Subject: Programmable robot car for schools

We supply computing kits to schools and want a small two-wheel robot car, run by the BBC micro:bit cards they already own. Pupils aged 8 to 14 will program it to drive, follow lines and draw. We expect to sell 10,000 a year.

The card is 51.6 × 42 × 1.6 mm, with a 40-way edge at 1.27 mm pitch. Its display, buttons and USB socket must stay in reach. Power comes from AA cells (LR6, up to 14.5 × 50.5 mm), changed without taking anything else off. The car holds a 10 mm marker; when it spins on the spot, play in the holder may move the tip at most 1 mm off centre. It should follow 19 mm black tape, sense light left and right, show coloured lights along both sides and beep. It needs plugs for two servos and for our forward-looking rangefinder, which has a five-way, 2.54 mm edge on a 1.6 mm board. We may count wheel turns later, in steps of 15 mm or less, so make the wheels ready for that.

With its card, each car is stored in a compartment 135 × 135 × 70 mm. It should weigh at most 220 g ready to run, drive at 0.3 to 0.5 m/s on fresh cells, and climb a 10° ramp with 30 g of marker and rangefinder. Allow 3.6 W in normal use.

Classrooms are rough. A child leans on the middle of the car with 100 N, or shoves it by the pen with 30 N. Pupils fit the wheels by hand, without tools; allow 40 N along the axle. Floors have fluff, and a stray paper clip on the circuits must not overheat anything.

We can pay £15 a car ex works, without card and cells. You have moulding, machining, sheet-metal, printing and electronics assembly in house or nearby, and the usual catalogue suppliers.

---

**What the classroom asks**

Three things pull against each other: a 135 mm square compartment, 220 g, and a child's hand with 100 N. The price adds a fourth. £15 has to cover motors, sensors, lights and assembly, so every separate frame part, harness and screw must earn its place.

The circuits need a board that reaches from the wheels to the nose anyway, since the line sensors want to be far ahead of the axle. I could put that board in a moulded tray. A 90 × 113 × 2 mm ABS tray weighs about 21 g, adds a mould and screws, and leaves the motors to be wired. I make the board the chassis instead: 1.6 mm FR4, carrying everything.

**Two wheels, a ball and a pen**

For the pen to mark the centre of a spin, it must stand midway between the wheels. That fixes the layout: two motors in line on the axle, with the marker between them. Common right-angle plastic gearmotors weigh about 30 g each. Small 12 × 10 × 24 mm metal gearmotors weigh under 10 g, and the 40 g difference would take my 197 g estimate to 237 g. The small ones win.

The third support is a 12 mm steel ball, 84 mm ahead of the axle. A swivelling wheel would kick the nose sideways each time the car reverses, and the pen would draw the kick.

Two cells give 3.0 V, below the card's 3.3 V supply. Four add 23.5 g and pass 220 g before the longer holder is counted. Three give 4.5 V. A bought open holder, 58 × 48.4 × 15.2 mm, sits with its centre 33.6 mm ahead of the axle, so 60% of the cells' weight presses on the driven tyres.

The card could lie flat above the cells, but then it must come off to change them. I stand it upright ahead of them, display and buttons forward, USB socket on top. The height becomes 63.4 mm.

**Speed and torque**

The tyre is 44.5 mm in diameter, so one turn is 140 mm. With a 104:1 gearbox the motor runs free at about 150 rpm on 4.5 V, which is 0.35 m/s. A 30:1 box would give 1.2 m/s and under a third of the torque.

On the 10° ramp the car and its payload weigh 0.227 kg. The pull is 0.227 × 9.81 × sin 10° = 0.39 N, or 0.0043 N m a wheel. The motor is good for 0.02 N m and stalls at 0.07. The ramp costs some 6% of the speed.

**Getting the wheel over the gearbox**

A wheel mounted wholly outside the gearbox would more than double the overhang on the 3 mm shaft, and make the car about 133 mm wide, which all but fills the compartment. I make the hub hollow, 21.6 mm inside, so that it swallows the end of the gearbox. The tyre's middle then lies 4.5 mm beyond the bush. When a child leans on the middle, the ball takes 100 × 33.6/84 = 40 N and each wheel 30 N. The shaft bends with 30 × 4.5 = 135 N mm, about 50 MPa.

The motor lies on its flat side, which puts the board 5 mm below the axle. A 14 mm tongue of the board closes the gearbox from below, and a moulded ABS cover shuts out fluff from above. Two M2 screws from below and pressed-in nuts hold each cover. The cover's foot seats on the board, and four small crush ribs press on the motor, so its height tolerance doesn't strain the screws. The screws have a dry nylon patch, because liquid thread lock cracks ABS.

The hub is ABS, pressed on the D shaft by two small ribs in a slit bore. Pupils can fit it without a screw. Twelve teeth on its inner rim are ready for an optical counter: 140/12 = 11.7 mm a step. I fit no counter now, which saves money.

The tyre is natural rubber, stretched over lugs on the hub. Its inner bead has to grow from 25.9 to 35 mm, or 35%, which rules out a stiff plastic tread.

At 20,000 hubs, covers and tyres a year, moulds pay where printing would not. Each plastic piece is therefore shaped for a straight pull, with draft. The tyre needs a loose core for its hollow.

**Keeping the pen upright**

A 10.5 mm hole in the board alone lets a 10 mm barrel tilt by 0.5 in 1.6, and the tip, 15.65 mm below, wanders about 5 mm. I add a second guide plate on two 12 mm brass pillars. The guide is now 15.2 mm long, and the tip moves 0.25 + 15.65 × 0.5/15.2 = 0.8 mm. The plate comes from the board's own laminate, so it needs no mould.

**The board as a beam**

Behind the card socket the board's middle is 59 mm wide, with a slot on each side and an arm beyond it. The arms carry six lights each and a light sensor at the tip; a round bridge ties each arm to the middle. A 100 N point load at the holder's centre gives 60 × 33.6 = about 2,020 N mm. Counting only the middle strip, less the holder's two rivet holes, that makes some 90 MPa. FR4 breaks above 300 MPa.

The ball runs in an acetal cup under an acetal seat that takes the load. The seat's feet hold it clear of the rangefinder socket's pins and set the board level.

Two reflective sensors stand 28 mm apart under the nose. Their hoods leave 22.2 mm between them, so 19 mm tape passes between.

**Supply and wiring**

3.6 W at 4.5 V is 0.8 A, too much for a 0.3 A slide switch. The switch therefore only works the gates of two MOSFETs, one of which guards against reversed cells. A 1.5 A resettable fuse sits at the holder's minus pin, so any short to the board's ground runs through it, switched on or off. A dual bridge drives the motors, and a regulator feeds the card. Four bare leads drop from the motor tags into the board; there is no harness.

**Building and mending**

Surface parts and the card socket go on first, then the leaded parts. The holder gets an insulating sheet welded onto each end wall, and is then riveted and soldered. The bare joints from its minus pin to the fuse are covered with epoxy resin, but not the fuse's body, which must swell to trip. The motors are laid in place, covered, screwed down and soldered. The caster is put together and screwed on, then the pillars and pen plate, whose screws are tightened with a close-fitting pin through both guides. Tyres go onto hubs, and the pupil adds wheels, cells and card. A motor comes out once its wheel is pulled off and two screws and two solder joints are undone.

**Check against the brief**

- Compartment: met, at 122.6 × 120.8 × 63.4 mm.
- Mass: met on an estimate of 197 g.
- Speed: to be tested. It is 0.35 m/s free and about 0.33 on the ramp by calculation, before the caster's friction and the cells' voltage drop under load.
- Ramp: torque is met; tyre grip is to be tested.
- 3.6 W: to be tested, with no reserve. The currents of motors, card, sensors, lights, buzzer and plugs must first be added up. With both motors stalled the car draws up to 1.5 A.
- 100 N lean: to be tested. Lengthwise the board is strong enough, but it also bends between the motors, and ceramic capacitors dislike that. The covers are held only at their screws, well behind the gearbox's front. Before release I must work out the strain at the capacitors and the pull on these screws.
- 30 N at the pen: to be tested. Gripped 30 mm above the plate, the pen levers against the board and loads the plate with 30 × 45.2/15.2 = 89 N. Each pillar's foot then takes 44.5 × 13.6 = 605 N mm, so its M2.5 screw must clamp with 605/2.25 = 270 N. The torque for that, over the nylon patch's drag, has yet to be set.
- Wheels by hand, 40 N: missed. I expect about 35 N, but moulding scatter could take it to 55, which is too much. The hub's bore must be made springier before its mould is cut, so that the tightest needs 40 N and the usual one 35 × 40/55 = 25 N. How long the slit and how thin the web round it must be for that has still to be worked out, and the model has the stiffer bore. Whether the loosest wheel then stays on is to be tested.
- Pen play: met, at 0.8 mm, as a close-fitting pin lines up both guides while the screws are tightened. Slack in the screw holes could otherwise set the plate 0.3 mm off and the tip 1.1 mm. Without wheel counters, unequal motors can still shift the centre of the spin.
- Tape: to be tested. The sensors end 8.7 mm above the paper, beyond their best distance, so their trigger's level needs working out for that height.
- Card in reach: met, though a fitted rangefinder stands about 28 mm in front of the display.
- Cells changed with nothing removed: met. Lifted clear of the holder, a cell reaches 17.25 + 15.2 + 14.5 = 47 mm, and the card's overhanging parts start at 56 mm. The longest cell leaves its spring 2.4 mm.
- Light sensing, lights, beeper, servo and rangefinder plugs: met, except that the servo plugs share the light sensors' two card pins, so a pupil uses one or the other. Whether that will do stays open until the buyer is asked; if not, the sensors need other inputs.
- Counting steps: met at the hub, 11.7 mm.
- Fluff: to be tested. The gearboxes are covered, but the ball's cup, with 0.1 mm play, is open to the floor. How often it must be unscrewed and cleaned has to be found out.
- Paper clip: to be tested on the board, and missed in the holder's open top, where a clip that slips down at the cells' ends could short two cells without passing the fuse. That opening needs a guard that still lets the cells out, and the model has none yet. Under the board, a clip from the holder's minus pin to a servo plug's plus pin, about 10 mm away, would bypass the fuse too, so the bare joints between that pin and the fuse are covered with epoxy resin. On the outside of the holder's end walls it is met. The eyelets lie only 0.1 mm below the wall's face, and a clip that bridged the wrong two neighbours would short two cells without passing the fuse. A 0.2 mm sheet therefore covers the whole outside of each end wall, which leaves 0.4 mm to the buzzer. It is of polypropylene, the holder's own plastic, and is welded on by heat all round its edge, as glue peels off that plastic. No car may go to a school without both sheets.
- Price: not costed, so £15 isn't shown; parts, moulds and assembly must be priced before any mould is ordered. The board as chassis, catalogue motors and holder, moulded small parts and the missing harness and counters all serve it.

design.py (build123d, millimetres) builds the pieces and their assembly, and ends with product, the parts list, where each made piece names the folder of its shop programs. Its other words: bodies: what moves as one, the first standing still; joins: how the copies of a body hold; joints: a tree, each at 0 in the pose drawn; holds_by: the pair that keeps a setting, or hand, or load; stops: copies that meet at the end of a range; couples: gears, screws, belts and cables; rolls: how it runs on the floor; springs: their two ends; cables: drawn only; order: each copy with the way it comes from, and how far; show: about six seconds of the product at work; set: formed after fitting; along: threaded on before the wire is fixed; yearly: how many are made in a year; spec: the ratings, loads, sizes and flows of such a product; drives: what moves each axis; tools: tool points with their payload; unit: two parts of one bought reducer or screw. Part 1 of 2:

FILE: design.py
"""A two-wheel teaching robot whose chassis is its circuit board. x: to the right along the axle, y: forward, z: up."""

from functools import cache
from math import cos, radians, sin, sqrt, tan

from build123d import *


LOW = (Align.CENTER, Align.CENTER, Align.MIN)
HIGH = (Align.CENTER, Align.CENTER, Align.MAX)
SIDES = (-1, 1)  # left, right
DRAFT, RIB_DRAFT, SHUT_DRAFT = 1, 0.6, 3.5

# Axes
TYRE_D, TYRE_W, TRACK = 44.5, 18.2, 104.4
AXLE_Z = TYRE_D / 2
BALL_D, BALL_Y = 12, 84
HUB_TURN = {-1: 0, 1: 60}

# N20 gearmotor: 12 x 10 x 24, with a 3 mm D shaft
MOTOR_W, MOTOR_H, GEARBOX_L, CAN_L, CAP_L = 12, 10, 9, 14, 1
MOTOR_X = 47  # the gearbox's front face
CAN_WALL, PLATE_T, BUSH_D, BUSH_L = 0.5, 0.8, 4, 0.7
SHAFT_D, SHAFT_FLAT, SHAFT_L, FLAT_FROM = 3, 2.5, 10, 2
SPINDLE_D, ROTOR_D, COMMUTATOR_D, TAG_X, TAG_L = 1, 7.4, 2, 3.6, 1.4
GEAR_MODULE, STAGES = 0.15, [(10, 34), (11, 33), (11, 33), (10, 34)]  # teeth of pinion and wheel, 104:1
GEAR_STEP, GEAR_PIN_D, RUNNING_PLAY = 1.7, 0.8, 0.06
GEAR_CENTRES = GEAR_MODULE * sum(STAGES[0]) / 2
GEAR_PINS = [(GEAR_CENTRES * cos(radians(a)), GEAR_CENTRES * sin(radians(a))) for a in (-30, 30)]
MOTOR_BACK = -GEARBOX_L - CAN_L - CAP_L

# Chassis board
BOARD_T = 1.6
BOARD_TOP = AXLE_Z - MOTOR_H / 2
BOARD_Z = BOARD_TOP - BOARD_T
TAIL_Y, NOSE_Y, PAD_X, PAD_Y, ARM_X, ARM_ROOT_Y = -14.5, 98.5, 40.5, -13.5, 45, 22.5
TONGUE_X, TONGUE_W = 48, 14  # shuts the gearbox from below
SLOT_X, SLOT_W, SLOT_Y = 29.6, 7, 35.5
BRIDGE_AT, BRIDGE_D = (32.6, 61.5), 7.4
ROUTER_R = 0.6
RINGS, RING_D, RING_HOLE = [(13, 87.2), (16.8, 81.7)], 4.4, 2.5
M2_CLEAR, M25_CLEAR, TAPPING_CLEAR = 2.4, 2.8, 2.5
LEDS = [(41.7, 35.8), (41.3, 45.3), (40.3, 54.9), (39.1, 64.3), (37.3, 74), (35.1, 83.4)]
LEAD_X, LEAD_HOLE = 22, 0.9

# Parts on the board
PITCH, PIN_W, PIN_HOLE, PIN_BELOW = 2.54, 0.6, 1, 1.2
CARD_Y, SOCKET_L, SOCKET_W, SOCKET_H, SOCKET_DEPTH = 61, 56.8, 5.6, 11, 7.5  # micro:bit edge socket
CARD_WAYS, CARD_PITCH, TAIL_REACH, ANCHOR_X, CARD_GRIP = 40, 1.27, 3.8, 27, 0.02
CARD_W, CARD_H, CARD_T = 51.6, 42, 1.6  # BBC micro:bit
CARD_HOLES, CARD_HOLE_Z, CARD_HOLE_D = (-21.6, -11.4, 0, 11.4, 21.6), 8.9, 4
CARD_BUTTONS = [(-20.5, 23.2, 1), (20.5, 23.2, 1), (8.8, 38.2, -1)]  # x, height, side
FRONT_Y, FRONT_L, FRONT_W, FRONT_H, FRONT_WAYS, FRONT_DEPTH = 91.4, 18.2, 9, 14.5, 5, 8  # 2.54 mm card-edge socket
HEADER_AT = (-35.5, 25.5)  # two servo plugs, 2.54 mm
BUZZER_AT, BUZZER_D, BUZZER_H, BUZZER_PINS = (35.6, 25.3), 12, 7.5, 6.5
SWITCH_Y, SWITCH_L, SWITCH_W, SWITCH_H, SWITCH_PITCH, SWITCH_LUGS, SWITCH_TRAVEL = -10.6, 8.6, 4, 4.7, 2, 8.2, 2  # SK12D07
SENSOR_AT, SENSOR_W, SENSOR_L, SENSOR_PINS = (14, 71.6), 5.8, 10.2, (2.54, 5.5)  # Vishay TCRT5000, its emitter toward the nose
SENSOR_CLIPS, SENSOR_CLIP_HOLE, SENSOR_PEG, SENSOR_PEG_HOLE = 3.8, 2.5, (-2.45, -4.65), 1  # its holes for two clips and the polarising peg

# Pen holder, for a 10 mm marker
PEN_HOLE, PILLAR_SPAN, PILLAR_ANGLE, PILLAR_H, PILLAR_AF = 10.5, 23, -30, 12, 4.5
PEN_PLATE_W, PEN_PLATE_R, PEN_EAR_D, PILLAR_RING = 18.4, 14.7, 7.4, 5.3

# Motor cover
COVER_X, COVER_FROM, COVER_W, COVER_H, COVER_WALL = 33.5, 29.9, 15, 11.6, 1.2
EAR_SPAN, EAR_D, EAR_H, NUT_FLOOR, GUSSET_T, GUSSET_H = 19.2, 7.1, 3.5, 2.4, 0.8, 3.6
NUT_AF, NUT_POCKET, NUT_LEAD_IN, NUT_RIB_D, NUT_CRUSH = 4, 4.2, 0.3, 1, 0.1  # three tapered ribs in each pocket keep the nut
# The foot and ears seat on the board, and four crush ribs under the roof take up the motor's tolerance
MOTOR_PLAY, MOTOR_CRUSH, ROOF_RIB_W, ROOF_RIB_L, ROOF_RIB_SPAN = 0.1, 0.1, 0.6, 1.5, 4.4

# Hub, measured from the middle of the tyre outward
HUB_D, HUB_W, RIM_D, RIM_BORE, LUG_BAND, HUB_FACE, FACE_D = 35, 14, 26.5, 21.6, 8.2, 6.3, 28
HUB_TEETH, TOOTH_GAP, LUG_W, FLANGE_T, LUG_DROP, FLUTE_D = 12, 3, 3.6, 1.2, 1, 2.8
DISH_D, DISH_DEPTH, WEB_T, BOSS_D, BOSS_RISE, END_HOLE = 23.5, 0.9, 1.8, 6.5, 0.5, 1.8
SLEEVE_D, SLEEVE_FROM = 7.4, -2.8  # round the shaft
SLIT_W, SLIT_R = 1, 7.5
HUB_BORE, CRUSH_RIB_D, CRUSH = 3.2, 0.8, 0.07  # two ribs press the shaft onto the bore's flat: about 35 N on or off
RIB_PLAY, RIB_ENTRY, RIB_GRIP = 0.02, 1.5, 1  # the ribs guide the shaft from the mouth, and rise to grip it only toward its end
SHAFT_END = MOTOR_X + SHAFT_L - TRACK / 2

# Tyre
BLOCKS, GROOVE_W, GROOVE_DEPTH, WAVE, WAVE_L, TREAD_TURN = 20, 2.4, 1.5, 1.1, 18, 11
CROWN, SHOULDER_R, MOUTH_D, RIB_W, RIB_SUNK = 1.5, 2.2, 29.5, 0.8, 0.3
CHANNEL_D, CHANNEL_W, KEYS, KEY_W, BEAD_GRIP, BEAD_SUNK = 37.4, 12.6, 3, 4, 0.3, 1

# Caster, measured from the middle of the ball
CASTER_SPAN, CUP_D, CUP_TOP, CUP_BOTTOM, BALL_PLAY, CUP_TAPER = 17, 15.6, 6.2, -2.4, 0.1, 3
CASTER_EAR_D, CASTER_EAR_L, CASTER_SCREW_L, PILOT_D, SEAT_T, SEAT_SPIGOT = 5.2, 5.2, 10, 1.75, 1.4, 1.6

# Battery holder, a catalogue part for three IEC LR6 cells: 14.5 x 50.5 at most, 49.2 long at least
CELL_D, CELL_L, PIP_D, PIP_MOST, CELL_PITCH, CELL_ROOM = 14.3, 50.3, 5.1, 5.5, 15.5, 7.25
TRAY_Y, TRAY_W, TRAY_L, TRAY_H, TRAY_WALL, TRAY_FLOOR, TRAY_R = 33.6, 58, 48.4, 15.2, 2, 1.3, 7.5
CELL_Z = TRAY_FLOOR + CELL_D / 2
WELL_X = TRAY_W / 2 - TRAY_WALL
LOW_WALL, CLIP_X, CLIP_W, CLIP_H, CLIP_LIP, CLIP_BARB = 7, 16, 15, 13.8, 3.4, 0.8
DIVIDER_T, DIVIDER_END = 1, 4.5
LIP_X, LIP_L, LIP_RISE, LIP_BARB = 22, 2.4, 2.4, 0.3  # the dividers' lips over the middle cell
RAMP_W, RAMP_ANGLE = 4, 22  # leads the cell's pip onto each plus contact
RECESS_D, RECESS_DEPTH, VENT_W, VENT_H, WINDOW_W, WINDOW_H = 7, 0.7, 2.4, 6, 1.8, 4
RIVET_SPAN, RIVET_D, RIVET_HOLE, RIVET_HEAD_D, RIVET_WALL, RIVET_SUNK = 30, 3, 3.2, 5, 0.3, 0.5  # under the middle cell
CELL_PLUS = {-1: 1, 0: -1, 1: 1}  # rear, middle and front cell: the side of its plus
TERMINALS, LINKS = [(-1, -1), (1, 1)], [(1, -0.5), (-1, 0.5)]  # side, row
STRIP_T, STRIP_W, STRIP_LEG, STRIP_PIN, TERMINAL_HOLE, LINK_W = 0.4, 6.4, 2.4, 1, 1.3, 0.7
EYELET_D, EYELET_HOLE, EYELET_WALL, EYELET_HEAD_D = 3, 3.2, 0.3, 4.6
STAR, WIDE_STAR, ROLL = (6, 2.2, 5.6), (8, 4, 6.4), (0, 2.4, 5)  # an eyelet's set end: petals, inner and outer diameter
SHEET_T = 0.2  # the insulating sheet welded onto each end wall
CONTACT_D, CONTACT_H, CONTACT_DISH = 6.4, 0.5, 0.25  # the dish has a 45 degree flank
# The conical springs are 7 long when free and nest flat: 1.5 N/mm, 6.6 N as fitted and 4.9 N on the shortest cell.
SPRING_BASE_D, SPRING_TIP_D, SPRING_WIRE, SPRING_COILS = 8.4, 3.6, 0.55, 3.25
CONTACT_X = WELL_X - STRIP_T
SPRING_L = 2 * CONTACT_X - CONTACT_H + CONTACT_DISH - CELL_L

# Patterns of holes
PILLARS = [(s * PILLAR_SPAN / 2 * cos(radians(PILLAR_ANGLE)), s * PILLAR_SPAN / 2 * sin(radians(PILLAR_ANGLE))) for s in SIDES]
COVER_SCREWS = [(s * COVER_X, t * EAR_SPAN / 2) for s in SIDES for t in SIDES]
TRAY_HOLES = [(s * RIVET_SPAN / 2, TRAY_Y) for s in SIDES]
CASTER_SCREWS = [(s * CASTER_SPAN / 2, BALL_Y) for s in SIDES]
SENSORS = [(s * SENSOR_AT[0], SENSOR_AT[1]) for s in SIDES]
TERMINAL_PINS = [(s * (WELL_X - STRIP_T / 2), TRAY_Y + row * CELL_PITCH) for s, row in TERMINALS]


def slope(degrees):
    return tan(radians(degrees))


def on_board(at, pitch_x, pitch_y, nx, ny):
    """The places of a grid of pins about a point."""
    return [(at[0] + (i - (nx - 1) / 2) * pitch_x, at[1] + (j - (ny - 1) / 2) * pitch_y) for i in range(nx) for j in range(ny)]


def lead_holes():
    """The drilled holes of the leaded parts: each diameter with its places."""
    return [
        (PIN_HOLE, on_board((0, FRONT_Y), PITCH, 2 * PITCH, FRONT_WAYS, 2) + on_board(HEADER_AT, PITCH, PITCH, 2, 3)
         + on_board(BUZZER_AT, 0, BUZZER_PINS, 1, 2) + [p for at in SENSORS for p in on_board(at, *SENSOR_PINS, 2, 2)]),
        (LEAD_HOLE, on_board((0, 0), 2 * LEAD_X, 2 * TAG_X, 2, 2) + on_board((0, SWITCH_Y), SWITCH_PITCH, 0, 3, 1)),
        (TERMINAL_HOLE, TERMINAL_PINS + on_board((0, SWITCH_Y), SWITCH_LUGS, 0, 2, 1)),
        (SENSOR_CLIP_HOLE, [p for at in SENSORS for p in on_board(at, SENSOR_CLIPS, 0, 2, 1)]),
        (SENSOR_PEG_HOLE, [(x + SENSOR_PEG[0], y + SENSOR_PEG[1]) for x, y in SENSORS]),
    ]


def inside_corners(face):
    """The vertices at which a flat outline turns sharply into the material."""
    found = []
    for corner in face.vertices():
        ring = [Vector(corner) + Vector(0.2 * cos(radians(a)), 0.2 * sin(radians(a))) for a in range(5, 360, 15)]
        if sum(face.is_inside(p) for p in ring) > 14:
            found.append(corner)
    return found


# ---------------------------------------------------------------- boards


@cache
def chassis_outline():
    with BuildSketch() as plan:
        with BuildLine():
            Line((0, TAIL_Y), (5, TAIL_Y))
            ThreePointArc((5, TAIL_Y), (12.5, -13.2), (19, -9.5))
            ThreePointArc((19, -9.5), (21.3, -7.9), (24, -7.4))  # scallop
            ThreePointArc((24, -7.4), (26.5, -8.4), (27.5, -11))
            RadiusArc((27.5, -11), (30, PAD_Y), -2.5)
            FilletPolyline((30, PAD_Y), (PAD_X, PAD_Y), (PAD_X, -TONGUE_W / 2 - 1), radius=4)
            FilletPolyline((PAD_X, -TONGUE_W / 2 - 1), (PAD_X, -TONGUE_W / 2), (TONGUE_X, -TONGUE_W / 2), (TONGUE_X, TONGUE_W / 2),
                           (PAD_X, TONGUE_W / 2), (PAD_X, ARM_ROOT_Y), (ARM_X, ARM_ROOT_Y), (ARM_X, 30), radius=0.9)
            ThreePointArc((ARM_X, 30), (42.6, 63), (35.4, 94.6))  # the arm's outer edge
            ThreePointArc((35.4, 94.6), (29.8, 97.8), (27.1, 92))  # its tip
            ThreePointArc((27.1, 92), (30.2, 85), (32.2, 78.5))
            ThreePointArc((32.2, 78.5), (35.4, 57), (SLOT_X + SLOT_W, SLOT_Y))
            ThreePointArc((SLOT_X + SLOT_W, SLOT_Y), (SLOT_X + SLOT_W / 2, SLOT_Y - SLOT_W / 2), (SLOT_X, SLOT_Y))
            Line((SLOT_X, SLOT_Y), (SLOT_X, 62))
            ThreePointArc((SLOT_X, 62), (22, 80), (9.3, 95.4))  # nose
            ThreePointArc((9.3, 95.4), (4.9, 97.7), (0, NOSE_Y))
            Line((0, NOSE_Y), (0, TAIL_Y))
        make_face()
        with Locations(BRIDGE_AT):
            Circle(BRIDGE_D / 2)
        fillet(inside_corners(plan.face()), ROUTER_R)
        mirror(about=Plane.YZ)
    return plan.sketch


def make_chassis_board():
    holes = [(PEN_HOLE, [(0, 0)]), (M2_CLEAR, COVER_SCREWS), (RIVET_HOLE, TRAY_HOLES), (M25_CLEAR, PILLARS), *lead_holes()]
    with BuildPart() as board:
        with BuildSketch():
            add(chassis_outline())
            for d, places in holes:
                with Locations(*places):
                    Circle(d / 2, mode=Mode.SUBTRACT)
            with Locations(*CASTER_SCREWS):
                Circle(TAPPING_CLEAR / 2, mode=Mode.SUBTRACT)
            with Locations(*[(s * x, y) for s in SIDES for x, y in RINGS]):
                Circle(RING_HOLE / 2, mode=Mode.SUBTRACT)
        extrude(amount=BOARD_T)
    return board.part


@cache
def pen_plate_outline():
    with BuildSketch() as plan:
        for s in SIDES:
            with Locations((0, s * (PEN_PLATE_R - PEN_PLATE_W / 2))):
                Circle(PEN_PLATE_R, mode=Mode.ADD if s < 0 else Mode.INTERSECT)
        with GridLocations(PILLAR_SPAN, 0, 2, 1):
            Circle(PEN_EAR_D / 2)
        fillet(plan.vertices().filter_by(lambda v: abs(v.Y) > 1), 1.5)
    return plan.sketch


def make_pen_plate():
    with BuildPart() as plate:
        with BuildSketch():
            add(pen_plate_outline())
            Circle(PEN_HOLE / 2, mode=Mode.SUBTRACT)
            with GridLocations(PILLAR_SPAN, 0, 2, 1):
                Circle(M25_CLEAR / 2, mode=Mode.SUBTRACT)
        extrude(amount=BOARD_T)
    return plate.part


# ---------------------------------------------------------------- wheel


@cache
def tyre_seat():
    """The hub's outside: a rim, a thin flange and two staggered rows of lugs, drafted away from the flange."""
    r, half = RIM_D / 2, FLANGE_T / 2
    back = HUB_FACE - HUB_W
    with BuildPart() as lugs:
        for s in SIDES:
            with BuildPart(mode=Mode.PRIVATE) as lug:
                with BuildSketch(Plane.XY.offset(s * half)):
                    with Locations((0, HUB_D / 2 - 3.2)):
                        RectangleRounded(LUG_W, 6, 1)
                with BuildSketch(Plane.XY.offset(s * LUG_BAND / 2)):
                    with Locations((0, HUB_D / 2 - 3.2 - LUG_DROP / 2)):
                        RectangleRounded(LUG_W - 0.3, 6 - LUG_DROP, 1)
                loft()
            with PolarLocations(0, HUB_TEETH, start_angle=(s > 0) * 180 / HUB_TEETH):
                add(lug.part)
    with BuildPart() as seat:
        with BuildSketch(Plane.XZ):
            Polygon((0, back), (r + (back + half) * slope(DRAFT), back), (r, -half), (HUB_D / 2, -half), (HUB_D / 2, half), (FACE_D / 2, half),
                    (FACE_D / 2 - (HUB_FACE - half) * slope(DRAFT), HUB_FACE), (0, HUB_FACE), align=None)
        revolve(axis=Axis.Z)
        add(lugs.part)
    return seat.part


def make_hub():
    back, floor = HUB_FACE - HUB_W, HUB_FACE - DISH_DEPTH
    web = floor - WEB_T
    with BuildPart() as rib:
        with BuildSketch(Plane.XZ):
            guide, grip, tight = CRUSH_RIB_D / 2 - CRUSH - RIB_PLAY, CRUSH_RIB_D / 2, SHAFT_END - RIB_GRIP
            Polygon((0, SLEEVE_FROM), (guide, SLEEVE_FROM), (guide, tight - RIB_ENTRY), (grip, tight), (grip, SHAFT_END), (0, SHAFT_END), align=None)
        revolve(axis=Axis.Z)
    with BuildPart() as hub:
        add(tyre_seat())
        fillet(hub.edges().group_by(Axis.Z)[-1], 0.6)
        with BuildSketch(Plane.XZ) as hollow:  # the room round the gearbox
            Polygon((SLEEVE_D / 2 - 0.15, SLEEVE_FROM), (SLEEVE_D / 2, web), (RIM_BORE / 2 - (web - back) * slope(DRAFT), web),
                    (RIM_BORE / 2, back), (0, back), (0, SLEEVE_FROM), align=None)
            fillet(hollow.vertices().group_by(Axis.Y)[-1], 0.6)
        revolve(axis=Axis.Z, mode=Mode.SUBTRACT)
        with BuildSketch(Plane.XZ) as dish:
            Polygon((0, floor + BOSS_RISE), (BOSS_D / 2 - 0.3, floor + BOSS_RISE), (BOSS_D / 2 + 0.2, floor), (DISH_D / 2 - 0.6, floor),
                    (DISH_D / 2 + 0.4, HUB_FACE), (0, HUB_FACE), align=None)
            fillet(dish.vertices().group_by(Axis.Y)[0], 0.8)
        revolve(axis=Axis.Z, mode=Mode.SUBTRACT)
        with BuildSketch(Plane.XY.offset(-LUG_BAND / 2)):  # twelve teeth for an optical encoder
            with PolarLocations((RIM_BORE + RIM_D) / 4, HUB_TEETH, start_angle=180 / HUB_TEETH):
                Rectangle(5, TOOTH_GAP)
        extrude(amount=back + LUG_BAND / 2, taper=-DRAFT, mode=Mode.SUBTRACT)
        with Locations((0, 0, -LUG_BAND / 2)):  # flutes thin the rim under the outer lugs
            with PolarLocations(RIM_BORE / 2 - 0.2, HUB_TEETH, start_angle=180 / HUB_TEETH):
                Cone(FLUTE_D / 2, FLUTE_D / 2 - 0.15, web - 0.7 + LUG_BAND / 2, align=LOW, mode=Mode.SUBTRACT)
        with BuildSketch(Plane.XY.offset(SLEEVE_FROM)):  # N20 D shaft; its end stops the wheel clear of the cover
            Circle(HUB_BORE / 2)
            with Locations((0, SHAFT_D / 2 - SHAFT_FLAT)):
                Rectangle(HUB_BORE, 1, align=(Align.CENTER, Align.MAX), mode=Mode.SUBTRACT)
        extrude(amount=SHAFT_END - SLEEVE_FROM, mode=Mode.SUBTRACT)
        with PolarLocations((SHAFT_D + CRUSH_RIB_D) / 2 - CRUSH, 2, start_angle=35, angular_range=110, endpoint=True):
            add(rib.part)
        with Locations((0, 0, SLEEVE_FROM)):
            Cylinder(END_HOLE / 2, HUB_W, align=LOW, mode=Mode.SUBTRACT)
            Cone(SHAFT_D / 2 + 0.4, 0.8, 1, align=LOW, mode=Mode.SUBTRACT)
        with BuildSketch(Plane.XY.offset(HUB_FACE)):  # the slit lets the bore spring
            with Locations((0, SLIT_R / 2)):
                SlotOverall(SLIT_R, SLIT_W, rotation=90)
        extrude(amount=SLEEVE_FROM - HUB_FACE, taper=-RIB_DRAFT, mode=Mode.SUBTRACT)
    return hub.part


@cache
def tyre_hollow():
    """The tyre is a shell whose beads grip the rim on both sides of the lugs"""
    with BuildPart() as hollow:
        with BuildSketch(Plane.XZ) as room:
            wall = [(0, LUG_BAND / 2), (FACE_D / 2 + 0.05, LUG_BAND / 2), (CHANNEL_D / 2 - 2, CHANNEL_W / 2), (CHANNEL_D / 2, CHANNEL_W / 2)]
            Polygon(*[(x, -z) for x, z in wall], *wall[::-1], align=None)
            fillet(room.vertices().group_by(Axis.X)[-1], 1.5)
            with Locations((HUB_D / 2 + 1, 0)):  # a rib that stands on the hub's flange
                Rectangle(2, FLANGE_T, mode=Mode.SUBTRACT)
        revolve(axis=Axis.Z)
        for s in SIDES:  # keys between the lugs carry the torque
            with Locations((0, 0, s * (LUG_BAND / 2 + 0.9))):
                with PolarLocations(HUB_D / 2, KEYS, start_angle=(s < 0) * 180 / HUB_TEETH):
                    Box(5, KEY_W, 5, mode=Mode.SUBTRACT)
    return hollow.part


def make_tyre():
    r, half = TYRE_D / 2, TYRE_W / 2
    with BuildPart() as under:  # the grooves' floor, with its centre rib
        with BuildSketch(Plane.XZ):
            with BuildLine():
                edge = r - GROOVE_DEPTH - CROWN - 0.7
                ThreePointArc((edge, -half - 1), (r - GROOVE_DEPTH, 0), (edge, half + 1))
                Polyline((edge, half + 1), (0, half + 1), (0, -half - 1), (edge, -half - 1))
            make_face()
            with Locations((r - RIB_SUNK - 1, 0)):
                Trapezoid(RIB_W + 0.4, 2, 84, rotation=-90)
        revolve(axis=Axis.Z)
    with BuildPart() as groove:
        with BuildSketch(Plane.XZ.offset(-r - 1)):
            with BuildLine():
                steps = [k * (half + 0.5) / 4 for k in range(-4, 5)]
                flanks = [Spline([(s * GROOVE_W / 2 - WAVE * sin(radians(360 * w / WAVE_L)), w) for w in steps]) for s in SIDES]
                for end in (0, 1):
                    Line(flanks[0] @ end, flanks[1] @ end)
            make_face()
        extrude(amount=6)
        add(under.part, mode=Mode.SUBTRACT)
    with BuildPart() as tyre:
        with BuildSketch(Plane.XZ) as section:
            with BuildLine():
                inner, outer, lip = RIM_D / 2 - BEAD_GRIP, FACE_D / 2 - BEAD_GRIP, HUB_FACE - BEAD_SUNK
                ThreePointArc((r - CROWN, -half), (r, 0), (r - CROWN, half))
                Polyline((r - CROWN, half), (MOUTH_D / 2, half), (outer, lip), (outer, 0), (inner, 0), (inner, -lip), (MOUTH_D / 2, -half), (r - CROWN, -half))
            make_face()
            fillet(section.vertices().group_by(Axis.X)[-1], SHOULDER_R)
        revolve(axis=Axis.Z)
        with PolarLocations(0, BLOCKS, start_angle=TREAD_TURN):
            add(groove.part, mode=Mode.SUBTRACT)
        add(tyre_hollow(), mode=Mode.SUBTRACT)
    return tyre.part


# ---------------------------------------------------------------- motor cover and caster


# The cover's x runs outward along the axle from its screws, and z up from the board.
COVER_INNER, COVER_FACE = COVER_FROM - COVER_X, MOTOR_X - COVER_X + MOTOR_PLAY
COVER_OUTER, COVER_SHOULDER = COVER_FACE + COVER_WALL, COVER_FACE - GEARBOX_L - 2 * MOTOR_PLAY


@cache
def cover_body():
    with BuildPart() as gusset:
        with BuildSketch(Plane.YZ):
            Polygon((-EAR_SPAN / 2 + 0.2, EAR_H), (EAR_SPAN / 2 - 0.2, EAR_H), (COVER_W / 2 - 0.5, EAR_H + GUSSET_H), (0.5 - COVER_W / 2, EAR_H + GUSSET_H), align=None)
        extrude(amount=GUSSET_T / 2, both=True)
    with BuildPart() as body:
        for z in (0, COVER_H):  # the end walls lean more, as the mould shuts off on them
            with BuildSketch(Plane.XY.offset(z)):
                with Locations(((COVER_INNER + COVER_OUTER) / 2, 0)):
                    RectangleRounded(COVER_OUTER - COVER_INNER + 2 * (MOTOR_H - 2 - z) * slope(SHUT_DRAFT), COVER_W - 2 * z * slope(RIB_DRAFT), 0.7)
        loft()
        fillet(body.edges().group_by(Axis.Z)[-1], 0.5)
        with BuildSketch():
            SlotCenterToCenter(EAR_SPAN, EAR_D, rotation=90)
        extrude(amount=EAR_H, taper=DRAFT)
        with GridLocations(EAR_D - GUSSET_T - 0.2, 0, 2, 1):
            add(gusset.part)
    return body.part


@cache
def motor_room():
    """Two saddles hold the N20 can; the second is the gearbox's shoulder"""
    width, roof = MOTOR_W + 2 * MOTOR_PLAY, MOTOR_H + MOTOR_PLAY
    with BuildPart() as rib:
        with BuildSketch(Plane.YZ):
            Polygon((-ROOF_RIB_W / 2, roof), (0, MOTOR_H - MOTOR_CRUSH), (ROOF_RIB_W / 2, roof), align=None)
        extrude(amount=ROOF_RIB_L / 2, both=True)
    with BuildPart() as room:
        with BuildSketch(Plane.XY.offset(roof)):
            with Locations(((COVER_SHOULDER + COVER_FACE) / 2, 0)):
                Rectangle(COVER_FACE - COVER_SHOULDER - MOTOR_PLAY, width)
            with Locations(((COVER_INNER + COVER_SHOULDER) / 2, 0)):
                Rectangle(COVER_SHOULDER - COVER_INNER - 2 * COVER_WALL - 0.2, width)
        extrude(amount=-roof, taper=-RIB_DRAFT)
        with BuildSketch(Plane.YZ.offset(COVER_INNER - 1)):
            with Locations((0, MOTOR_H / 2)):
                Circle(width / 2)
                Rectangle(width, MOTOR_H + 2 * MOTOR_PLAY, mode=Mode.INTERSECT)
            Trapezoid(width + MOTOR_H * slope(RIB_DRAFT), MOTOR_H / 2, 90 - RIB_DRAFT, align=(Align.CENTER, Align.MIN))
        extrude(amount=COVER_SHOULDER - COVER_INNER + 2)
        with BuildSketch(Plane.YZ.offset(COVER_FACE - 1)):  # notch for the output bush
            with Locations((0, MOTOR_H / 2)):
                Circle(BUSH_D / 2 + 0.2)
            Trapezoid(BUSH_D + 0.4 + MOTOR_H * slope(SHUT_DRAFT), MOTOR_H / 2, 90 - SHUT_DRAFT, align=(Align.CENTER, Align.MIN))
        extrude(amount=3)
        with Locations((0, 0), (COVER_FACE - MOTOR_PLAY - ROOF_RIB_L / 2, 0)):  # on the can between the screws, and on the gearbox's front plate
            with GridLocations(0, ROOF_RIB_SPAN, 1, 2):
                add(rib.part, mode=Mode.SUBTRACT)
    return room.part


@cache
def nut_pockets():
    """For ISO 4032 M2 nuts, which are pressed in before the cover is fitted. The cover's wall is the lead-in on its side."""
    straight = EAR_H - NUT_FLOOR - NUT_LEAD_IN
    with BuildPart() as pocket:
        for z, across in ((0, NUT_POCKET - 0.04), (straight, NUT_POCKET), (straight + NUT_LEAD_IN, NUT_POCKET + 2 * NUT_LEAD_IN)):
            with BuildSketch(Plane.XY.offset(NUT_FLOOR + z)):
                RegularPolygon(across / 2, 6, major_radius=False)
        loft(ruled=True)
        split(bisect_by=Plane.ZX.offset((COVER_W - EAR_SPAN) / 2 - 0.02))
        with Locations((0, 0, NUT_FLOOR)):
            with PolarLocations((NUT_AF + NUT_RIB_D) / 2 - NUT_CRUSH, 3, start_angle=30):
                Cone(NUT_RIB_D / 2, NUT_RIB_D / 2 - 0.15, straight, align=LOW, mode=Mode.SUBTRACT)
    with BuildPart() as pockets:
        with Locations((0, EAR_SPAN / 2)):
            add(pocket.part)
        mirror(about=Plane.XZ)
    return pockets.part


def make_motor_cover():
    with BuildPart() as cover:
        add(cover_body())
        add(motor_room(), mode=Mode.SUBTRACT)
        add(nut_pockets(), mode=Mode.SUBTRACT)
        with GridLocations(0, EAR_SPAN, 1, 2):
            Cylinder(M2_CLEAR / 2, NUT_FLOOR, align=LOW, mode=Mode.SUBTRACT)
    return cover.part


def make_caster_cup():
    r = BALL_D / 2 + BALL_PLAY
    with BuildPart() as cup:
        with BuildSketch(Plane.XZ) as wall:
            Polygon((0, CUP_BOTTOM), (CUP_D / 2 - (CUP_TOP - CUP_BOTTOM) * slope(CUP_TAPER), CUP_BOTTOM), (CUP_D / 2, CUP_TOP), (0, CUP_TOP), align=None)
            fillet(wall.vertices().group_by(Axis.Y)[0].sort_by(Axis.X)[-1], 1.2)
        revolve(axis=Axis.Z)
        with BuildSketch(Plane.XY.offset(CUP_TOP)):
            SlotCenterToCenter(CASTER_SPAN, CASTER_EAR_D)
        extrude(amount=-CASTER_EAR_L, taper=DRAFT)
        Sphere(r, mode=Mode.SUBTRACT)  # the lip under the ball's middle keeps it in
        Cone(r, r + CUP_TOP * slope(DRAFT), CUP_TOP, align=LOW, mode=Mode.SUBTRACT)
        with Locations(*[(s * CASTER_SPAN / 2, 0, CUP_TOP) for s in SIDES]):
            Cylinder(PILOT_D / 2, CASTER_EAR_L, align=HIGH, mode=Mode.SUBTRACT)
            Cone(PILOT_D / 2, PILOT_D / 2 + 0.25, 0.4, align=HIGH, mode=Mode.SUBTRACT)
    return cup.part


def make_caster_seat():
    """The lid that the ball bears on; its feet hold the caster clear of the front socket's pins"""
    r = BALL_D / 2 + BALL_PLAY
    with BuildPart() as seat:
        with BuildSketch(Plane.XY.offset(CUP_TOP)):
            Circle(CUP_D / 2)
            SlotCenterToCenter(CASTER_SPAN, CASTER_EAR_D)
        extrude(amount=SEAT_T)
        with BuildSketch(Plane.XY.offset(CUP_TOP + SEAT_T)):
            with GridLocations(CASTER_SPAN, 0, 2, 1):
                Circle(CASTER_EAR_D / 2)
        extrude(amount=BOARD_Z - BALL_D / 2 - CUP_TOP - SEAT_T, taper=DRAFT)
        with Locations((0, 0, CUP_TOP)):
            Cone(r - 0.15, r - 0.02, SEAT_SPIGOT, align=HIGH)
        Sphere(r, mode=Mode.SUBTRACT)
        with GridLocations(CASTER_SPAN, 0, 2, 1):
            Cylinder(TAPPING_CLEAR / 2, BALL_D, align=LOW, mode=Mode.SUBTRACT)
    return seat.part


# ---------------------------------------------------------------- battery holder (bought) and its rivets


def clip_elevation():
    with BuildSketch(Plane.XZ) as tabs:
        with GridLocations(2 * CLIP_X, 0, 2, 1):
            Trapezoid(CLIP_W + CLIP_H * slope(SHUT_DRAFT), CLIP_H, 90 - SHUT_DRAFT, align=(Align.CENTER, Align.MIN))
    return tabs.sketch


def clip_windows():
    """The room under the four clips, open through the floor."""
    r = CELL_ROOM + 0.15
    wall, lip = CELL_PITCH + r, CELL_PITCH + sqrt(r**2 - CLIP_LIP**2)
    with BuildPart() as windows:
        with BuildSketch(Plane.YZ):
            with BuildLine():
                Polyline((lip, CELL_Z + CLIP_LIP), (lip - 1, CELL_Z + CLIP_LIP), (lip - 1 - (CELL_Z + CLIP_LIP) * slope(SHUT_DRAFT), 0),
                         (wall + CELL_Z * slope(DRAFT), 0), (wall, CELL_Z))
                RadiusArc((wall, CELL_Z), (lip, CELL_Z + CLIP_LIP), -r)
            make_face()
            mirror(about=Plane.YZ)
        extrude(amount=WELL_X, both=True)
        extrude(clip_elevation(), amount=TRAY_L, both=True, mode=Mode.INTERSECT)
    return windows.part


def end_wall_openings():
    """Eyelet holes in their recesses; a vent and a small window in each end wall, through which the links pass the dividers."""
    with BuildPart() as openings:
        with Locations(Plane.YZ.offset(TRAY_W / 2)):
            with Locations(*[(row * CELL_PITCH, CELL_Z) for row in CELL_PLUS]):
                Cone(RECESS_D / 2 - 0.2, RECESS_D / 2 + 0.2, RECESS_DEPTH, align=HIGH)
                Cylinder(EYELET_HOLE / 2, TRAY_WALL, align=HIGH)
            with Locations((CELL_PITCH / 2, CELL_Z)):
                Box(VENT_W, VENT_H, TRAY_WALL + STRIP_T + 0.1, align=HIGH)
            with Locations((-CELL_PITCH / 2, CELL_Z + 1)):
                Box(WINDOW_W, WINDOW_H, RECESS_DEPTH, align=HIGH)
        mirror(about=Plane.YZ)
        with Locations(Plane.YZ.offset(TRAY_W / 2)):
            with Locations((-CELL_PITCH / 2, CELL_Z + 1)):
                Box(WINDOW_W, WINDOW_H, TRAY_WALL + STRIP_T + 0.1, align=HIGH)
    return openings.part


def make_battery_tray():
    outside, inside = TRAY_L / 2, CELL_PITCH + CELL_ROOM
    barb = CELL_PITCH + CELL_D / 2 - CLIP_BARB
    with BuildPart() as sides:  # low walls, each with two clips that curl over the cell
        with BuildSketch(Plane.YZ):
            with BuildLine():
                waist = (outside - CELL_Z * slope(DRAFT), CELL_Z)
                Polyline((barb + 0.7, CLIP_H), (barb + 0.15, CLIP_H - 0.3), (barb, CELL_Z + CLIP_LIP), (inside + 0.1, LOW_WALL + 0.4), (inside, 0), (outside, 0), waist)
                TangentArc(waist, (barb + 0.7, CLIP_H), tangent=(-slope(DRAFT), 1))
            make_face()
            mirror(about=Plane.YZ)
        extrude(amount=WELL_X + 0.5, both=True)
        with BuildSketch(Plane.XZ) as elevation:
            add(Plane.XZ.to_local_coords(clip_elevation()))
            fillet(elevation.vertices().group_by(Axis.Y)[-1], 1.8)
            Rectangle(TRAY_W, LOW_WALL, align=(Align.CENTER, Align.MIN))
        extrude(amount=TRAY_L, both=True, mode=Mode.INTERSECT)
    with BuildPart() as dividers:  # they tie the end walls to the floor against the springs
        with BuildSketch(Plane.YZ):
            with GridLocations(CELL_PITCH, 0, 2, 1):
                Trapezoid(DIVIDER_T + 0.1, TRAY_H - 1.5, 90 - RIB_DRAFT, align=(Align.CENTER, Align.MIN))
        extrude(amount=WELL_X + 0.5, both=True)
        with BuildSketch(Plane.XZ):
            Polygon((-WELL_X + DIVIDER_END, TRAY_H), (-WELL_X + 2 * DIVIDER_END, LOW_WALL), (WELL_X - 2 * DIVIDER_END, LOW_WALL), (WELL_X - DIVIDER_END, TRAY_H), align=None)
        extrude(amount=TRAY_L, both=True, mode=Mode.SUBTRACT)
        with BuildSketch(Plane.YZ.offset(-CELL_PLUS[0] * LIP_X)):  # at the middle cell's spring end
            root, rise = CELL_PITCH / 2 - 0.2, CELL_Z + LIP_RISE
            Polygon((CELL_D / 2 - LIP_BARB, rise), (root, rise - 1.5), (root, rise + 1.5), align=None)
            mirror(about=Plane.YZ)
        extrude(amount=LIP_L / 2, both=True)
    with BuildPart() as ramp:  # from the top of the end wall out to the plus contact's face
        with BuildSketch(Plane.XZ):
            proud, crest = STRIP_T + CONTACT_H, CONTACT_D / 2 + 0.2
            Polygon((WELL_X, crest - 1), (WELL_X, crest + proud / slope(RAMP_ANGLE)), (WELL_X - proud, crest), (WELL_X - proud, crest - 1), align=None)
        extrude(amount=RAMP_W / 2, both=True)
        Cylinder(CONTACT_D / 2 + 0.05, TRAY_W, rotation=(0, 90, 0), mode=Mode.SUBTRACT)
    with BuildPart() as tray:
        with BuildSketch(Plane.YZ) as end:
            Trapezoid(TRAY_L, TRAY_H, 90 - DRAFT, align=(Align.CENTER, Align.MIN))
            fillet(end.vertices().group_by(Axis.Y)[-1], TRAY_R)
        extrude(amount=TRAY_W / 2, both=True)
        with Locations((0, 0, TRAY_FLOOR)):
            Box(2 * WELL_X, 2 * TRAY_L, TRAY_H, align=LOW, mode=Mode.SUBTRACT)
        add(sides.part)
        add(dividers.part)
        with Locations(*[Location((0, row * CELL_PITCH, CELL_Z), 90 - 90 * s) for row, s in CELL_PLUS.items()]):
            add(ramp.part)
        add(clip_windows(), mode=Mode.SUBTRACT)
        add(end_wall_openings(), mode=Mode.SUBTRACT)
        with Locations(*[(s * RIVET_SPAN / 2, 0, TRAY_FLOOR) for s in SIDES]):
            CounterBoreHole(RIVET_HOLE / 2, RIVET_HEAD_D / 2 + 0.3, RIVET_SUNK, TRAY_FLOOR)
        with Locations(*[(s * (WELL_X - 0.25), row * CELL_PITCH) for s, row in TERMINALS]):  # ways for the terminals
            Box(0.5, STRIP_LEG + 0.2, TRAY_FLOOR, align=LOW, mode=Mode.SUBTRACT)
    return tray.part


def make_cell_link():
    """Joins two neighbouring cells, and crosses the opening between them."""
    with BuildPart() as link:
        with BuildSketch():
            Rectangle(LINK_W, CELL_PITCH)
            with GridLocations(0, CELL_PITCH, 1, 2):
                Circle(STRIP_W / 2)
                Circle(EYELET_HOLE / 2, mode=Mode.SUBTRACT)
        extrude(amount=STRIP_T)
    return link.part


def make_cell_terminal():
    """Leads from an end cell down through the board"""
    hanging = (Align.CENTER, Align.MAX)
    with BuildPart() as terminal:
        with BuildSketch():
            Circle(STRIP_W / 2)
            Rectangle(STRIP_LEG, CELL_Z - 0.3, align=hanging)
            Rectangle(STRIP_PIN, CELL_Z + BOARD_T + PIN_BELOW, align=hanging)
            Circle(EYELET_HOLE / 2, mode=Mode.SUBTRACT)
        extrude(amount=STRIP_T)
    return terminal.part


def make_cell_spring():
    """One wire: an eye that is riveted under the eyelet's head, a flat spiral out to the base coil, the cone and a flat tip."""
    eye, base, tip = (EYELET_HOLE + SPRING_WIRE) / 2, (SPRING_BASE_D - SPRING_WIRE) / 2, (SPRING_TIP_D - SPRING_WIRE) / 2
    low, high, steps = SPRING_WIRE / 2, SPRING_L - SPRING_WIRE / 2, 12
    cone = round(SPRING_COILS * steps)
    course = [(eye, low)] * 10 + [(eye + (base - eye) * share, low) for share in (0.15, 0.5, 0.85)]
    course += [(base + (tip - base) * k / cone, low + (high - low) * k / cone) for k in range(cone)] + [(tip, high)] * 6
    with BuildPart() as spring:
        with BuildLine():
            wire = Spline([Vector(r, 0, z).rotate(Axis.Z, 360 * k / steps) for k, (r, z) in enumerate(course)])
        with BuildSketch(Plane(wire @ 0, z_dir=wire % 0)):
            Circle(SPRING_WIRE / 2)
        sweep(is_frenet=True)
    return spring.part


def make_eyelet(end, contact=False):
    """An eyelet as set. Its head, toward +z, is a plus contact or clamps a spring's eye; its other end is split into a star or rolled."""
    petals, inner, outer = end
    grip = TRAY_W / 2 - RECESS_DEPTH - CONTACT_X
    with BuildPart() as eyelet:
        if contact:
            Cylinder(CONTACT_D / 2, CONTACT_H, align=LOW)
            with Locations((0, 0, CONTACT_H)):  # a dish that centres the cell's pip
                Cone(PIP_MOST / 2, PIP_MOST / 2 + CONTACT_DISH, CONTACT_DISH, align=HIGH, mode=Mode.SUBTRACT)
        else:
            Cylinder(EYELET_D / 2, SPRING_WIRE, align=LOW)
            with Locations((0, 0, SPRING_WIRE)):
                Cylinder(EYELET_HEAD_D / 2, EYELET_WALL, align=LOW)
        Cylinder(EYELET_D / 2, grip, align=HIGH)
        with BuildSketch(Plane.XY.offset(-grip)):
            Circle(inner / 2 + 0.6 if petals else outer / 2)
            if petals:
                with PolarLocations((inner + outer) / 4, petals, start_angle=90):
                    RectangleRounded((outer - inner) / 2, 1.5, 0.4)
        extrude(amount=-2 * EYELET_WALL)
        with Locations((0, 0, -grip - 2 * EYELET_WALL)):
            Cone(inner / 2 + 0.4, inner / 2, EYELET_WALL, align=LOW, mode=Mode.SUBTRACT)
            Cylinder(EYELET_D / 2 - EYELET_WALL - 0.15, grip + 2 * EYELET_WALL, align=LOW, mode=Mode.SUBTRACT)
    return eyelet.part


def make_end_sheet():
    """Covers the whole outside of an end wall, so that no paper clip can bridge the eyelets"""
    with BuildPart() as sheet:
        with BuildSketch() as end:
            with Locations((0, -CELL_Z)):
                Trapezoid(TRAY_L, TRAY_H, 90 - DRAFT, align=(Align.CENTER, Align.MIN))
            fillet(end.vertices().group_by(Axis.Y)[-1], TRAY_R)
        extrude(amount=SHEET_T)
    return sheet.part


def make_tray_rivet():
    """A tubular rivet as set: its head lies sunk in the tray's floor, and its end is rolled over under the board"""
    grip = TRAY_FLOOR - RIVET_SUNK + BOARD_T
    with BuildPart() as rivet:
        Cylinder(RIVET_HEAD_D / 2, RIVET_WALL, align=LOW)
        Cylinder(RIVET_D / 2, grip, align=HIGH)
        with Locations((0, 0, -grip)):
            Cylinder(RIVET_HEAD_D / 2 - 0.2, 2 * RIVET_WALL, align=HIGH)
        Cylinder(RIVET_D / 2 - RIVET_WALL, 4 * grip, mode=Mode.SUBTRACT)
        fillet(rivet.edges().group_by(Axis.Z)[0], 0.4)
    return rivet.part


def make_cell():
    with BuildPart() as cell:
        Cylinder(CELL_D / 2, CELL_L - 1.2, align=LOW)
        fillet(cell.edges().filter_by(GeomType.CIRCLE), 0.5)
        Cylinder(PIP_D / 2, CELL_L, align=LOW)
    return cell.part


# ---------------------------------------------------------------- gearmotor (bought): the shaft points along +z from the gearbox's face


def can_section(inset=0):
    with BuildSketch() as section:
        Circle(MOTOR_W / 2 - inset)
        Rectangle(MOTOR_W, MOTOR_H - 2 * inset, mode=Mode.INTERSECT)
    return section.sketch


def stage_z(k):
    """Where the teeth of gear stage k begin."""
    return -GEARBOX_L + PLATE_T + 0.3 + k * GEAR_STEP


def pitch_r(teeth):
    return GEAR_MODULE * teeth / 2 - RUNNING_PLAY / 4


def make_motor_can():
    with BuildPart() as can:
        with BuildSketch(Plane.XY.offset(-GEARBOX_L)):
            add(can_section())
        extrude(amount=-CAN_L)
        with BuildSketch(Plane.XY.offset(-GEARBOX_L - 1)):
            add(can_section(CAN_WALL))
        extrude(amount=-CAN_L, mode=Mode.SUBTRACT)
        Cylinder((SPINDLE_D + RUNNING_PLAY) / 2, 2 * CAN_L, mode=Mode.SUBTRACT)
        with Locations((0, 0, -GEARBOX_L - CAN_L)):  # a tab between two slits on each side is crimped onto the end cap
            with GridLocations(MOTOR_W, 1.6, 2, 2):
                Box(1.4, 0.4, 1.2, align=LOW, mode=Mode.SUBTRACT)
    return can.part


def make_motor_magnet():
    with BuildPart() as magnet:
        with BuildSketch(Plane.XY.offset(-GEARBOX_L - 2)):
            add(can_section(CAN_WALL))
            Circle(ROTOR_D / 2 + 0.3, mode=Mode.SUBTRACT)
            split(bisect_by=Plane.YZ.offset(1.8))
        extrude(amount=-8)
    return magnet.part


def make_motor_brush():
    """A solder tag, and inside the leaf that bears on the commutator."""
    with BuildPart() as brush:
        with Locations((TAG_X, 0, MOTOR_BACK - TAG_L)):
            Box(0.3, 1.5, TAG_L + 3, align=LOW)
        with Locations((COMMUTATOR_D / 2 + RUNNING_PLAY / 2, 0, MOTOR_BACK + 2.6)):
            Box(TAG_X - COMMUTATOR_D / 2, 0.8, 0.4, align=(Align.MIN, Align.CENTER, Align.MIN))
    return brush.part


def make_motor_cap():
    with BuildPart() as cap:
        with BuildSketch(Plane.XY.offset(MOTOR_BACK)):
            add(can_section())
        extrude(amount=CAP_L)
        fillet(cap.edges().group_by(Axis.Z)[0], 0.3)
        with BuildSketch(Plane.XY.offset(MOTOR_BACK + CAP_L)):
            add(can_section(CAN_WALL))
        extrude(amount=1)
        with Locations((0, 0, MOTOR_BACK)):
            Cylinder(2.4, 1, align=HIGH)
            Cylinder((SPINDLE_D + RUNNING_PLAY) / 2, 5, mode=Mode.SUBTRACT)
            with GridLocations(2 * TAG_X, 0, 2, 1):
                Box(0.3, 1.5, 5, mode=Mode.SUBTRACT)
        with BuildSketch(Plane.XY.offset(MOTOR_BACK)):  # the cross at the plus tag, by which the motor is turned at assembly
            with Locations((-TAG_X, 2.2)):
                Rectangle(1.4, 0.4)
                Rectangle(0.4, 1.4)
        extrude(amount=0.15, mode=Mode.SUBTRACT)
    return cap.part


def make_motor_rotor():
    """Spindle, three wound poles, commutator and pinion"""
    middle = -GEARBOX_L - 6
    with BuildPart() as rotor:
        with BuildSketch(Plane.XY.offset(middle)):
            Circle(ROTOR_D / 2)
            with PolarLocations(ROTOR_D / 2, 3):
                Rectangle(2.4, 0.9, mode=Mode.SUBTRACT)
        extrude(amount=3.5, both=True)
        with Locations((0, 0, middle)):
            with PolarLocations(1.8, 3, start_angle=60):
                Box(2, 2.6, 9.4)
        with Locations((0, 0, MOTOR_BACK - 0.8)):
            Cylinder(SPINDLE_D / 2, stage_z(0) - MOTOR_BACK + 1, align=LOW)
        with Locations((0, 0, MOTOR_BACK + 2.1)):
            Cylinder(COMMUTATOR_D / 2, 3.5, align=LOW)
        with Locations((0, 0, stage_z(0) - 0.2)):
            Cylinder(pitch_r(STAGES[0][0]), GEAR_STEP - 0.2, align=LOW)
    return rotor.part


def make_gearbox_frame():
    """Two brass plates on two posts, with the gears' pins and the output bush"""
    with BuildPart() as frame:
        for z in (-GEARBOX_L, -PLATE_T):
            with BuildSketch(Plane.XY.offset(z)):
                RectangleRounded(MOTOR_W, MOTOR_H, 0.5)
            extrude(amount=PLATE_T)
        with Locations(*[(-4.4, s * 3.4) for s in SIDES]):
            Cylinder(1, GEARBOX_L, align=HIGH)
        with Locations(*GEAR_PINS):
            Cylinder(GEAR_PIN_D / 2, GEARBOX_L, align=HIGH)
        Cylinder(BUSH_D / 2, BUSH_L, align=LOW)
        Cylinder((SHAFT_D + RUNNING_PLAY) / 2, 2 * GEARBOX_L + 1, mode=Mode.SUBTRACT)
    return frame.part

def make_gear(k):
    """The wheel of stage k with the pinion of the next, drawn at their pitch circles"""
    with BuildPart() as gear:
        with Locations((0, 0, stage_z(k))):
            Cylinder(pitch_r(STAGES[k][1]), 1, align=LOW)
            Cylinder(pitch_r(STAGES[k + 1][0]), 2 * GEAR_STEP - (0.1 if k < 2 else -0.2), align=LOW)
            Cylinder((GEAR_PIN_D + RUNNING_PLAY) / 2, 2 * GEARBOX_L, mode=Mode.SUBTRACT)
    return gear.part


def make_output_shaft():
    with BuildPart() as shaft:
        with Locations((0, 0, stage_z(3))):
            Cylinder(pitch_r(STAGES[3][1]), -stage_z(3) - PLATE_T - 0.05, align=LOW)
            Cylinder(SHAFT_D / 2, SHAFT_L - stage_z(3), align=LOW)
        chamfer(shaft.edges().group_by(Axis.Z)[-1], 0.3)
        with Locations((0, SHAFT_D / 2 - SHAFT_FLAT, FLAT_FROM)):
            Box(SHAFT_D, 1, SHAFT_L, align=(Align.CENTER, Align.MAX, Align.MIN), mode=Mode.SUBTRACT)
        with Locations((0, 0, BUSH_L + 0.05)):  # retaining ring
            Cylinder(BUSH_D / 2 - 0.1, 0.3, align=LOW)
    return shaft.part


# ---------------------------------------------------------------- parts soldered to the board (bought): z = 0 is its face


def pins(places, top, width=PIN_W):
    """Square pins that reach from a height down through the board."""
    with BuildPart() as row:
        with Locations(*[(x, y, top) for x, y in places]):
            Box(width, width, top + BOARD_T + PIN_BELOW, align=HIGH)
    return row.part


def make_card_socket():
    """Its anchors and tails are soldered; the contacts in its slot are left out"""
    with BuildPart() as socket:
        with BuildSketch():
            RectangleRounded(SOCKET_L, SOCKET_W, 1)
        extrude(amount=SOCKET_H)
        with Locations((0, 0, SOCKET_H)):
            Box(CARD_W + 0.4, CARD_T - CARD_GRIP, SOCKET_DEPTH, align=HIGH, mode=Mode.SUBTRACT)
        chamfer(socket.faces().sort_by(Axis.Z)[-1].inner_wires()[0].edges(), 0.5)
    return socket.part


def make_socket_tails():
    with BuildPart() as tails:
        with Locations((0, (SOCKET_W / 2 + TAIL_REACH) / 2)):
            with GridLocations(CARD_PITCH, 0, CARD_WAYS, 1):
                Box(0.5, TAIL_REACH - SOCKET_W / 2, 0.35, align=LOW)
        with Locations((0, SOCKET_W / 2 + 0.05)):
            Box(CARD_WAYS * CARD_PITCH, 0.1, 0.1, align=LOW)
    return tails.part


def make_front_contacts():
    """One pair of forked contacts with their pins."""
    with BuildPart() as pair:
        with BuildSketch(Plane.YZ):
            with BuildLine():
                Polyline((PITCH, 0.5), (PITCH, FRONT_H - 6), (0.9, FRONT_H - 2.4), (2, FRONT_H - 0.8))
                offset(amount=0.15, kind=Kind.INTERSECTION)
            make_face()
            mirror(about=Plane.YZ)
        extrude(amount=0.55, both=True)
        with Locations((0, 0, 0.5)):
            Box(1.1, 2 * PITCH + PIN_W, 0.4, align=LOW)
        add(pins([(0, -PITCH), (0, PITCH)], 0.6))
    return pair.part


def make_front_socket():
    with BuildPart() as socket:
        with BuildSketch():
            RectangleRounded(FRONT_L, FRONT_W, 0.8)
        extrude(amount=FRONT_H)
        with Locations((0, 0, FRONT_H)):
            Box(FRONT_L - 2.8, 1.8, FRONT_DEPTH, align=HIGH, mode=Mode.SUBTRACT)
        chamfer(socket.faces().sort_by(Axis.Z)[-1].inner_wires()[0].edges(), 0.5)
        with Locations((0, 0, 0.9)):
            with GridLocations(PITCH, 0, FRONT_WAYS, 1):
                Box(2, 7, FRONT_H, align=LOW, mode=Mode.SUBTRACT)
        with GridLocations(PITCH, 0, FRONT_WAYS, 1):
            Box(1.1, 2 * PITCH + PIN_W, 1, align=LOW, mode=Mode.SUBTRACT)
    return socket.part


def make_servo_header():
    with BuildPart() as header:
        with BuildSketch() as row:
            Rectangle(2 * PITCH, PITCH)
            chamfer(row.vertices(), 0.4)
        block = extrude(amount=2.5, mode=Mode.PRIVATE)
        with GridLocations(0, PITCH, 1, 3):
            add(block)
        with GridLocations(PITCH, PITCH, 2, 3):
            Box(PIN_W, PIN_W, 6, mode=Mode.SUBTRACT)
    return header.part


def make_servo_pin():
    with BuildPart() as pin:
        add(pins([(0, 0)], 8.8))
        chamfer(pin.edges().group_by(Axis.Z)[-1], 0.15)
    return pin.part


def make_buzzer():
    with BuildPart() as buzzer:
        Cylinder(BUZZER_D / 2, BUZZER_H, align=LOW)
        fillet(buzzer.edges().group_by(Axis.Z)[-1], 0.4)
        with Locations((0, 0, BUZZER_H)):
            Cylinder(1.1, 2, align=HIGH, mode=Mode.SUBTRACT)
        with Locations((-3.8, 0, BUZZER_H)):  # a shallow round seat in the lid
            Cylinder(1.5, 0.15, align=HIGH, mode=Mode.SUBTRACT)
        add(pins(on_board((0, 0), 0, BUZZER_PINS, 1, 2), 1))
    return buzzer.part


def make_switch_case():
    with BuildPart() as case:
        Box(SWITCH_L, SWITCH_W, SWITCH_H, align=LOW)
        fillet(case.edges().group_by(Axis.Z)[-1], 0.5)
        with GridLocations(SWITCH_L - 0.9, SWITCH_W, 2, 2):  # seams between the shell's folded ends and sides
            Box(0.15, 0.7, SWITCH_H, align=LOW, mode=Mode.SUBTRACT)
        with Locations((0, -SWITCH_W / 2, SWITCH_H / 2)):
            Box(SWITCH_TRAVEL + 1.8, 1, 2, mode=Mode.SUBTRACT)
        with Locations((0, -0.3, SWITCH_H / 2)):
            Box(SWITCH_TRAVEL + 4, 2.6, 3, mode=Mode.SUBTRACT)
        add(pins(on_board((0, 0), SWITCH_PITCH, 0, 3, 1), 0.5, 0.5))
        add(pins(on_board((0, 0), SWITCH_LUGS, 0, 2, 1), 0.5, 0.4))
    return case.part


def make_switch_lever():
    with BuildPart() as lever:
        with Locations((0, -0.3, SWITCH_H / 2)):
            Box(4, 2.5, 2.9)
            Box(1.6, 5.4, 1.8, align=(Align.CENTER, Align.MAX, Align.CENTER))
        with Locations((0, -5.9, SWITCH_H / 2)):
            Box(0.9, 0.9, 2, rotation=(0, 0, 45), mode=Mode.SUBTRACT)
    return lever.part


def make_line_sensor():
    """Emitter, at the bevelled end, and receiver under their hood, looking toward +z. The clips' barbs are left out"""
    with BuildPart() as sensor:
        with BuildSketch() as hood:
            Rectangle(SENSOR_W, SENSOR_L)
            chamfer(hood.vertices().group_by(Axis.Y)[0], 1.6)
        extrude(amount=5.5)
        Box(SENSOR_W, 1, 7, align=LOW)
        with Locations(*[(0, s * 2.5, 5.3) for s in SIDES]):
            Sphere(1.5)
        with GridLocations(SENSOR_W - 0.8, 0, 2, 1):
            Box(0.8, 1.2, BOARD_T, align=HIGH)
        with Locations((SENSOR_PEG[0], -SENSOR_PEG[1])):
            Cylinder(SENSOR_PEG_HOLE / 2 - 0.1, 1, align=HIGH)
        add(pins(on_board((0, 0), *SENSOR_PINS, 2, 2), 1, 0.5))
    return sensor.part


# ---------------------------------------------------------------- micro:bit (bought): it stands on z = 0, its display toward +y

CARD_BACK = Plane.XZ.offset(CARD_T / 2)  # x, height; z away from the card
CARD_FRONT = Plane((0, CARD_T / 2, 0), x_dir=(-1, 0, 0), z_dir=(0, 1, 0))
FOIL_T, CARD_DISPLAY_Z = 0.04, 21.7
CARD_CHIPS = [(-15.6, 30.6, 6, 10), (14, 27.7, 5, 8), (-21, 17.3, 2, 0)]  # x, height, size and leads a side: processor, interface, motion sensor
CARD_CRYSTALS = [(-23.6, 32.6), (20.6, 27.4)]
CARD_UPRIGHT_PARTS = [(-16.5, 35.3), (-12.5, 35.3), (-22.5, 25.5), (-20.2, 26.3), (-16.2, 25.4), (-14.2, 25.4), (-15.5, 23.2), (-13.7, 23), (-23.5, 18.7), (-23.5, 16.6),
                      (-0.2, 33.4), (1.3, 33.6), (9.3, 31), (9.8, 25), (18.5, 31), (20, 31), (21.3, 31), (24.5, 31), (15, 23.6), (16.3, 23.6),
                      (11.5, 19), (13.3, 19), (15, 19), (16.7, 19)]
CARD_LEVEL_PARTS = [(-23.8, 36), (-20.8, 35.2), (-18.5, 36), (-14.5, 35.8), (-20.5, 33), (-19.2, 19.6), (-7, 31.4), (-7, 29.8), (-7, 28.2), (-4.7, 30.3), (-4.7, 28.6),
                    (-16.5, 15.8), (-16.5, 14.2), (-13.5, 12.2), (16.5, 13), (20.5, 12), (20.3, 24.8), (8.8, 27), (9.5, 12.5)]
CARD_TEST_PADS = [(-6.8, 40.3), (-8.2, 37.6), (-8.2, 35.4), (-5.8, 35.3), (-3.2, 32.6), (3.5, 32.6), (-11, 23.3), (-24.6, 21.5), (9.5, 21), (12.2, 21), (14.8, 21),
                  (17.2, 21), (19.8, 21), (18.1, 25.2), (22.5, 25), (22.9, 30.2), (22.3, 18.7), (19.7, 13.4), (22.3, 13.4)]


def make_card():
    with BuildPart() as card:
        with BuildSketch(Plane.XZ):
            RectangleRounded(CARD_W, CARD_H, 3, align=(Align.CENTER, Align.MIN))
            with Locations(*[(x, CARD_HOLE_Z) for x in CARD_HOLES]):
                Circle(CARD_HOLE_D / 2 + FOIL_T, mode=Mode.SUBTRACT)
        extrude(amount=CARD_T / 2, both=True)
        with Locations(CARD_BACK):
            for x, z, size, _ in CARD_CHIPS:
                with Locations((x, z)):
                    Box(size, size, 0.9, align=LOW)
    return card.part


def make_card_contacts():
    """Gold-plated copper: five ringed holes, the edge fingers and the test pads."""
    holes = [(x, CARD_HOLE_Z) for x in CARD_HOLES]
    with BuildPart() as contacts:
        with BuildSketch(CARD_BACK, CARD_FRONT):
            with Locations(*holes):
                Circle(CARD_HOLE_D / 2 + 0.6)
        extrude(amount=FOIL_T)
        with BuildSketch(CARD_BACK):
            with Locations(*holes):
                Circle(CARD_HOLE_D / 2 + FOIL_T)
        extrude(amount=-CARD_T)
        with BuildSketch(Plane.XZ):
            with Locations(*holes):
                Circle(CARD_HOLE_D / 2)
        extrude(amount=CARD_T, both=True, mode=Mode.SUBTRACT)
        with BuildSketch(CARD_BACK):
            with Locations(*CARD_TEST_PADS):
                Circle(0.75)
            with Locations(*[(24.3, z) for z in (17.4, 27.2)]):
                SlotOverall(3.6, 1.5, rotation=90)
        extrude(amount=FOIL_T)
        with BuildSketch(CARD_FRONT):
            with Locations((0, 3.5)):
                with GridLocations(CARD_PITCH, 0, CARD_WAYS - 2, 1):
                    Rectangle(0.9, 5)
        extrude(amount=FOIL_T)
    return contacts.part


def make_card_display():
    with BuildPart() as display:
        with BuildSketch(CARD_FRONT):
            with Locations((0, CARD_DISPLAY_Z)):
                with GridLocations(4, 4, 5, 5):
                    Rectangle(0.8, 1.6)
        extrude(amount=0.6)
    return display.part
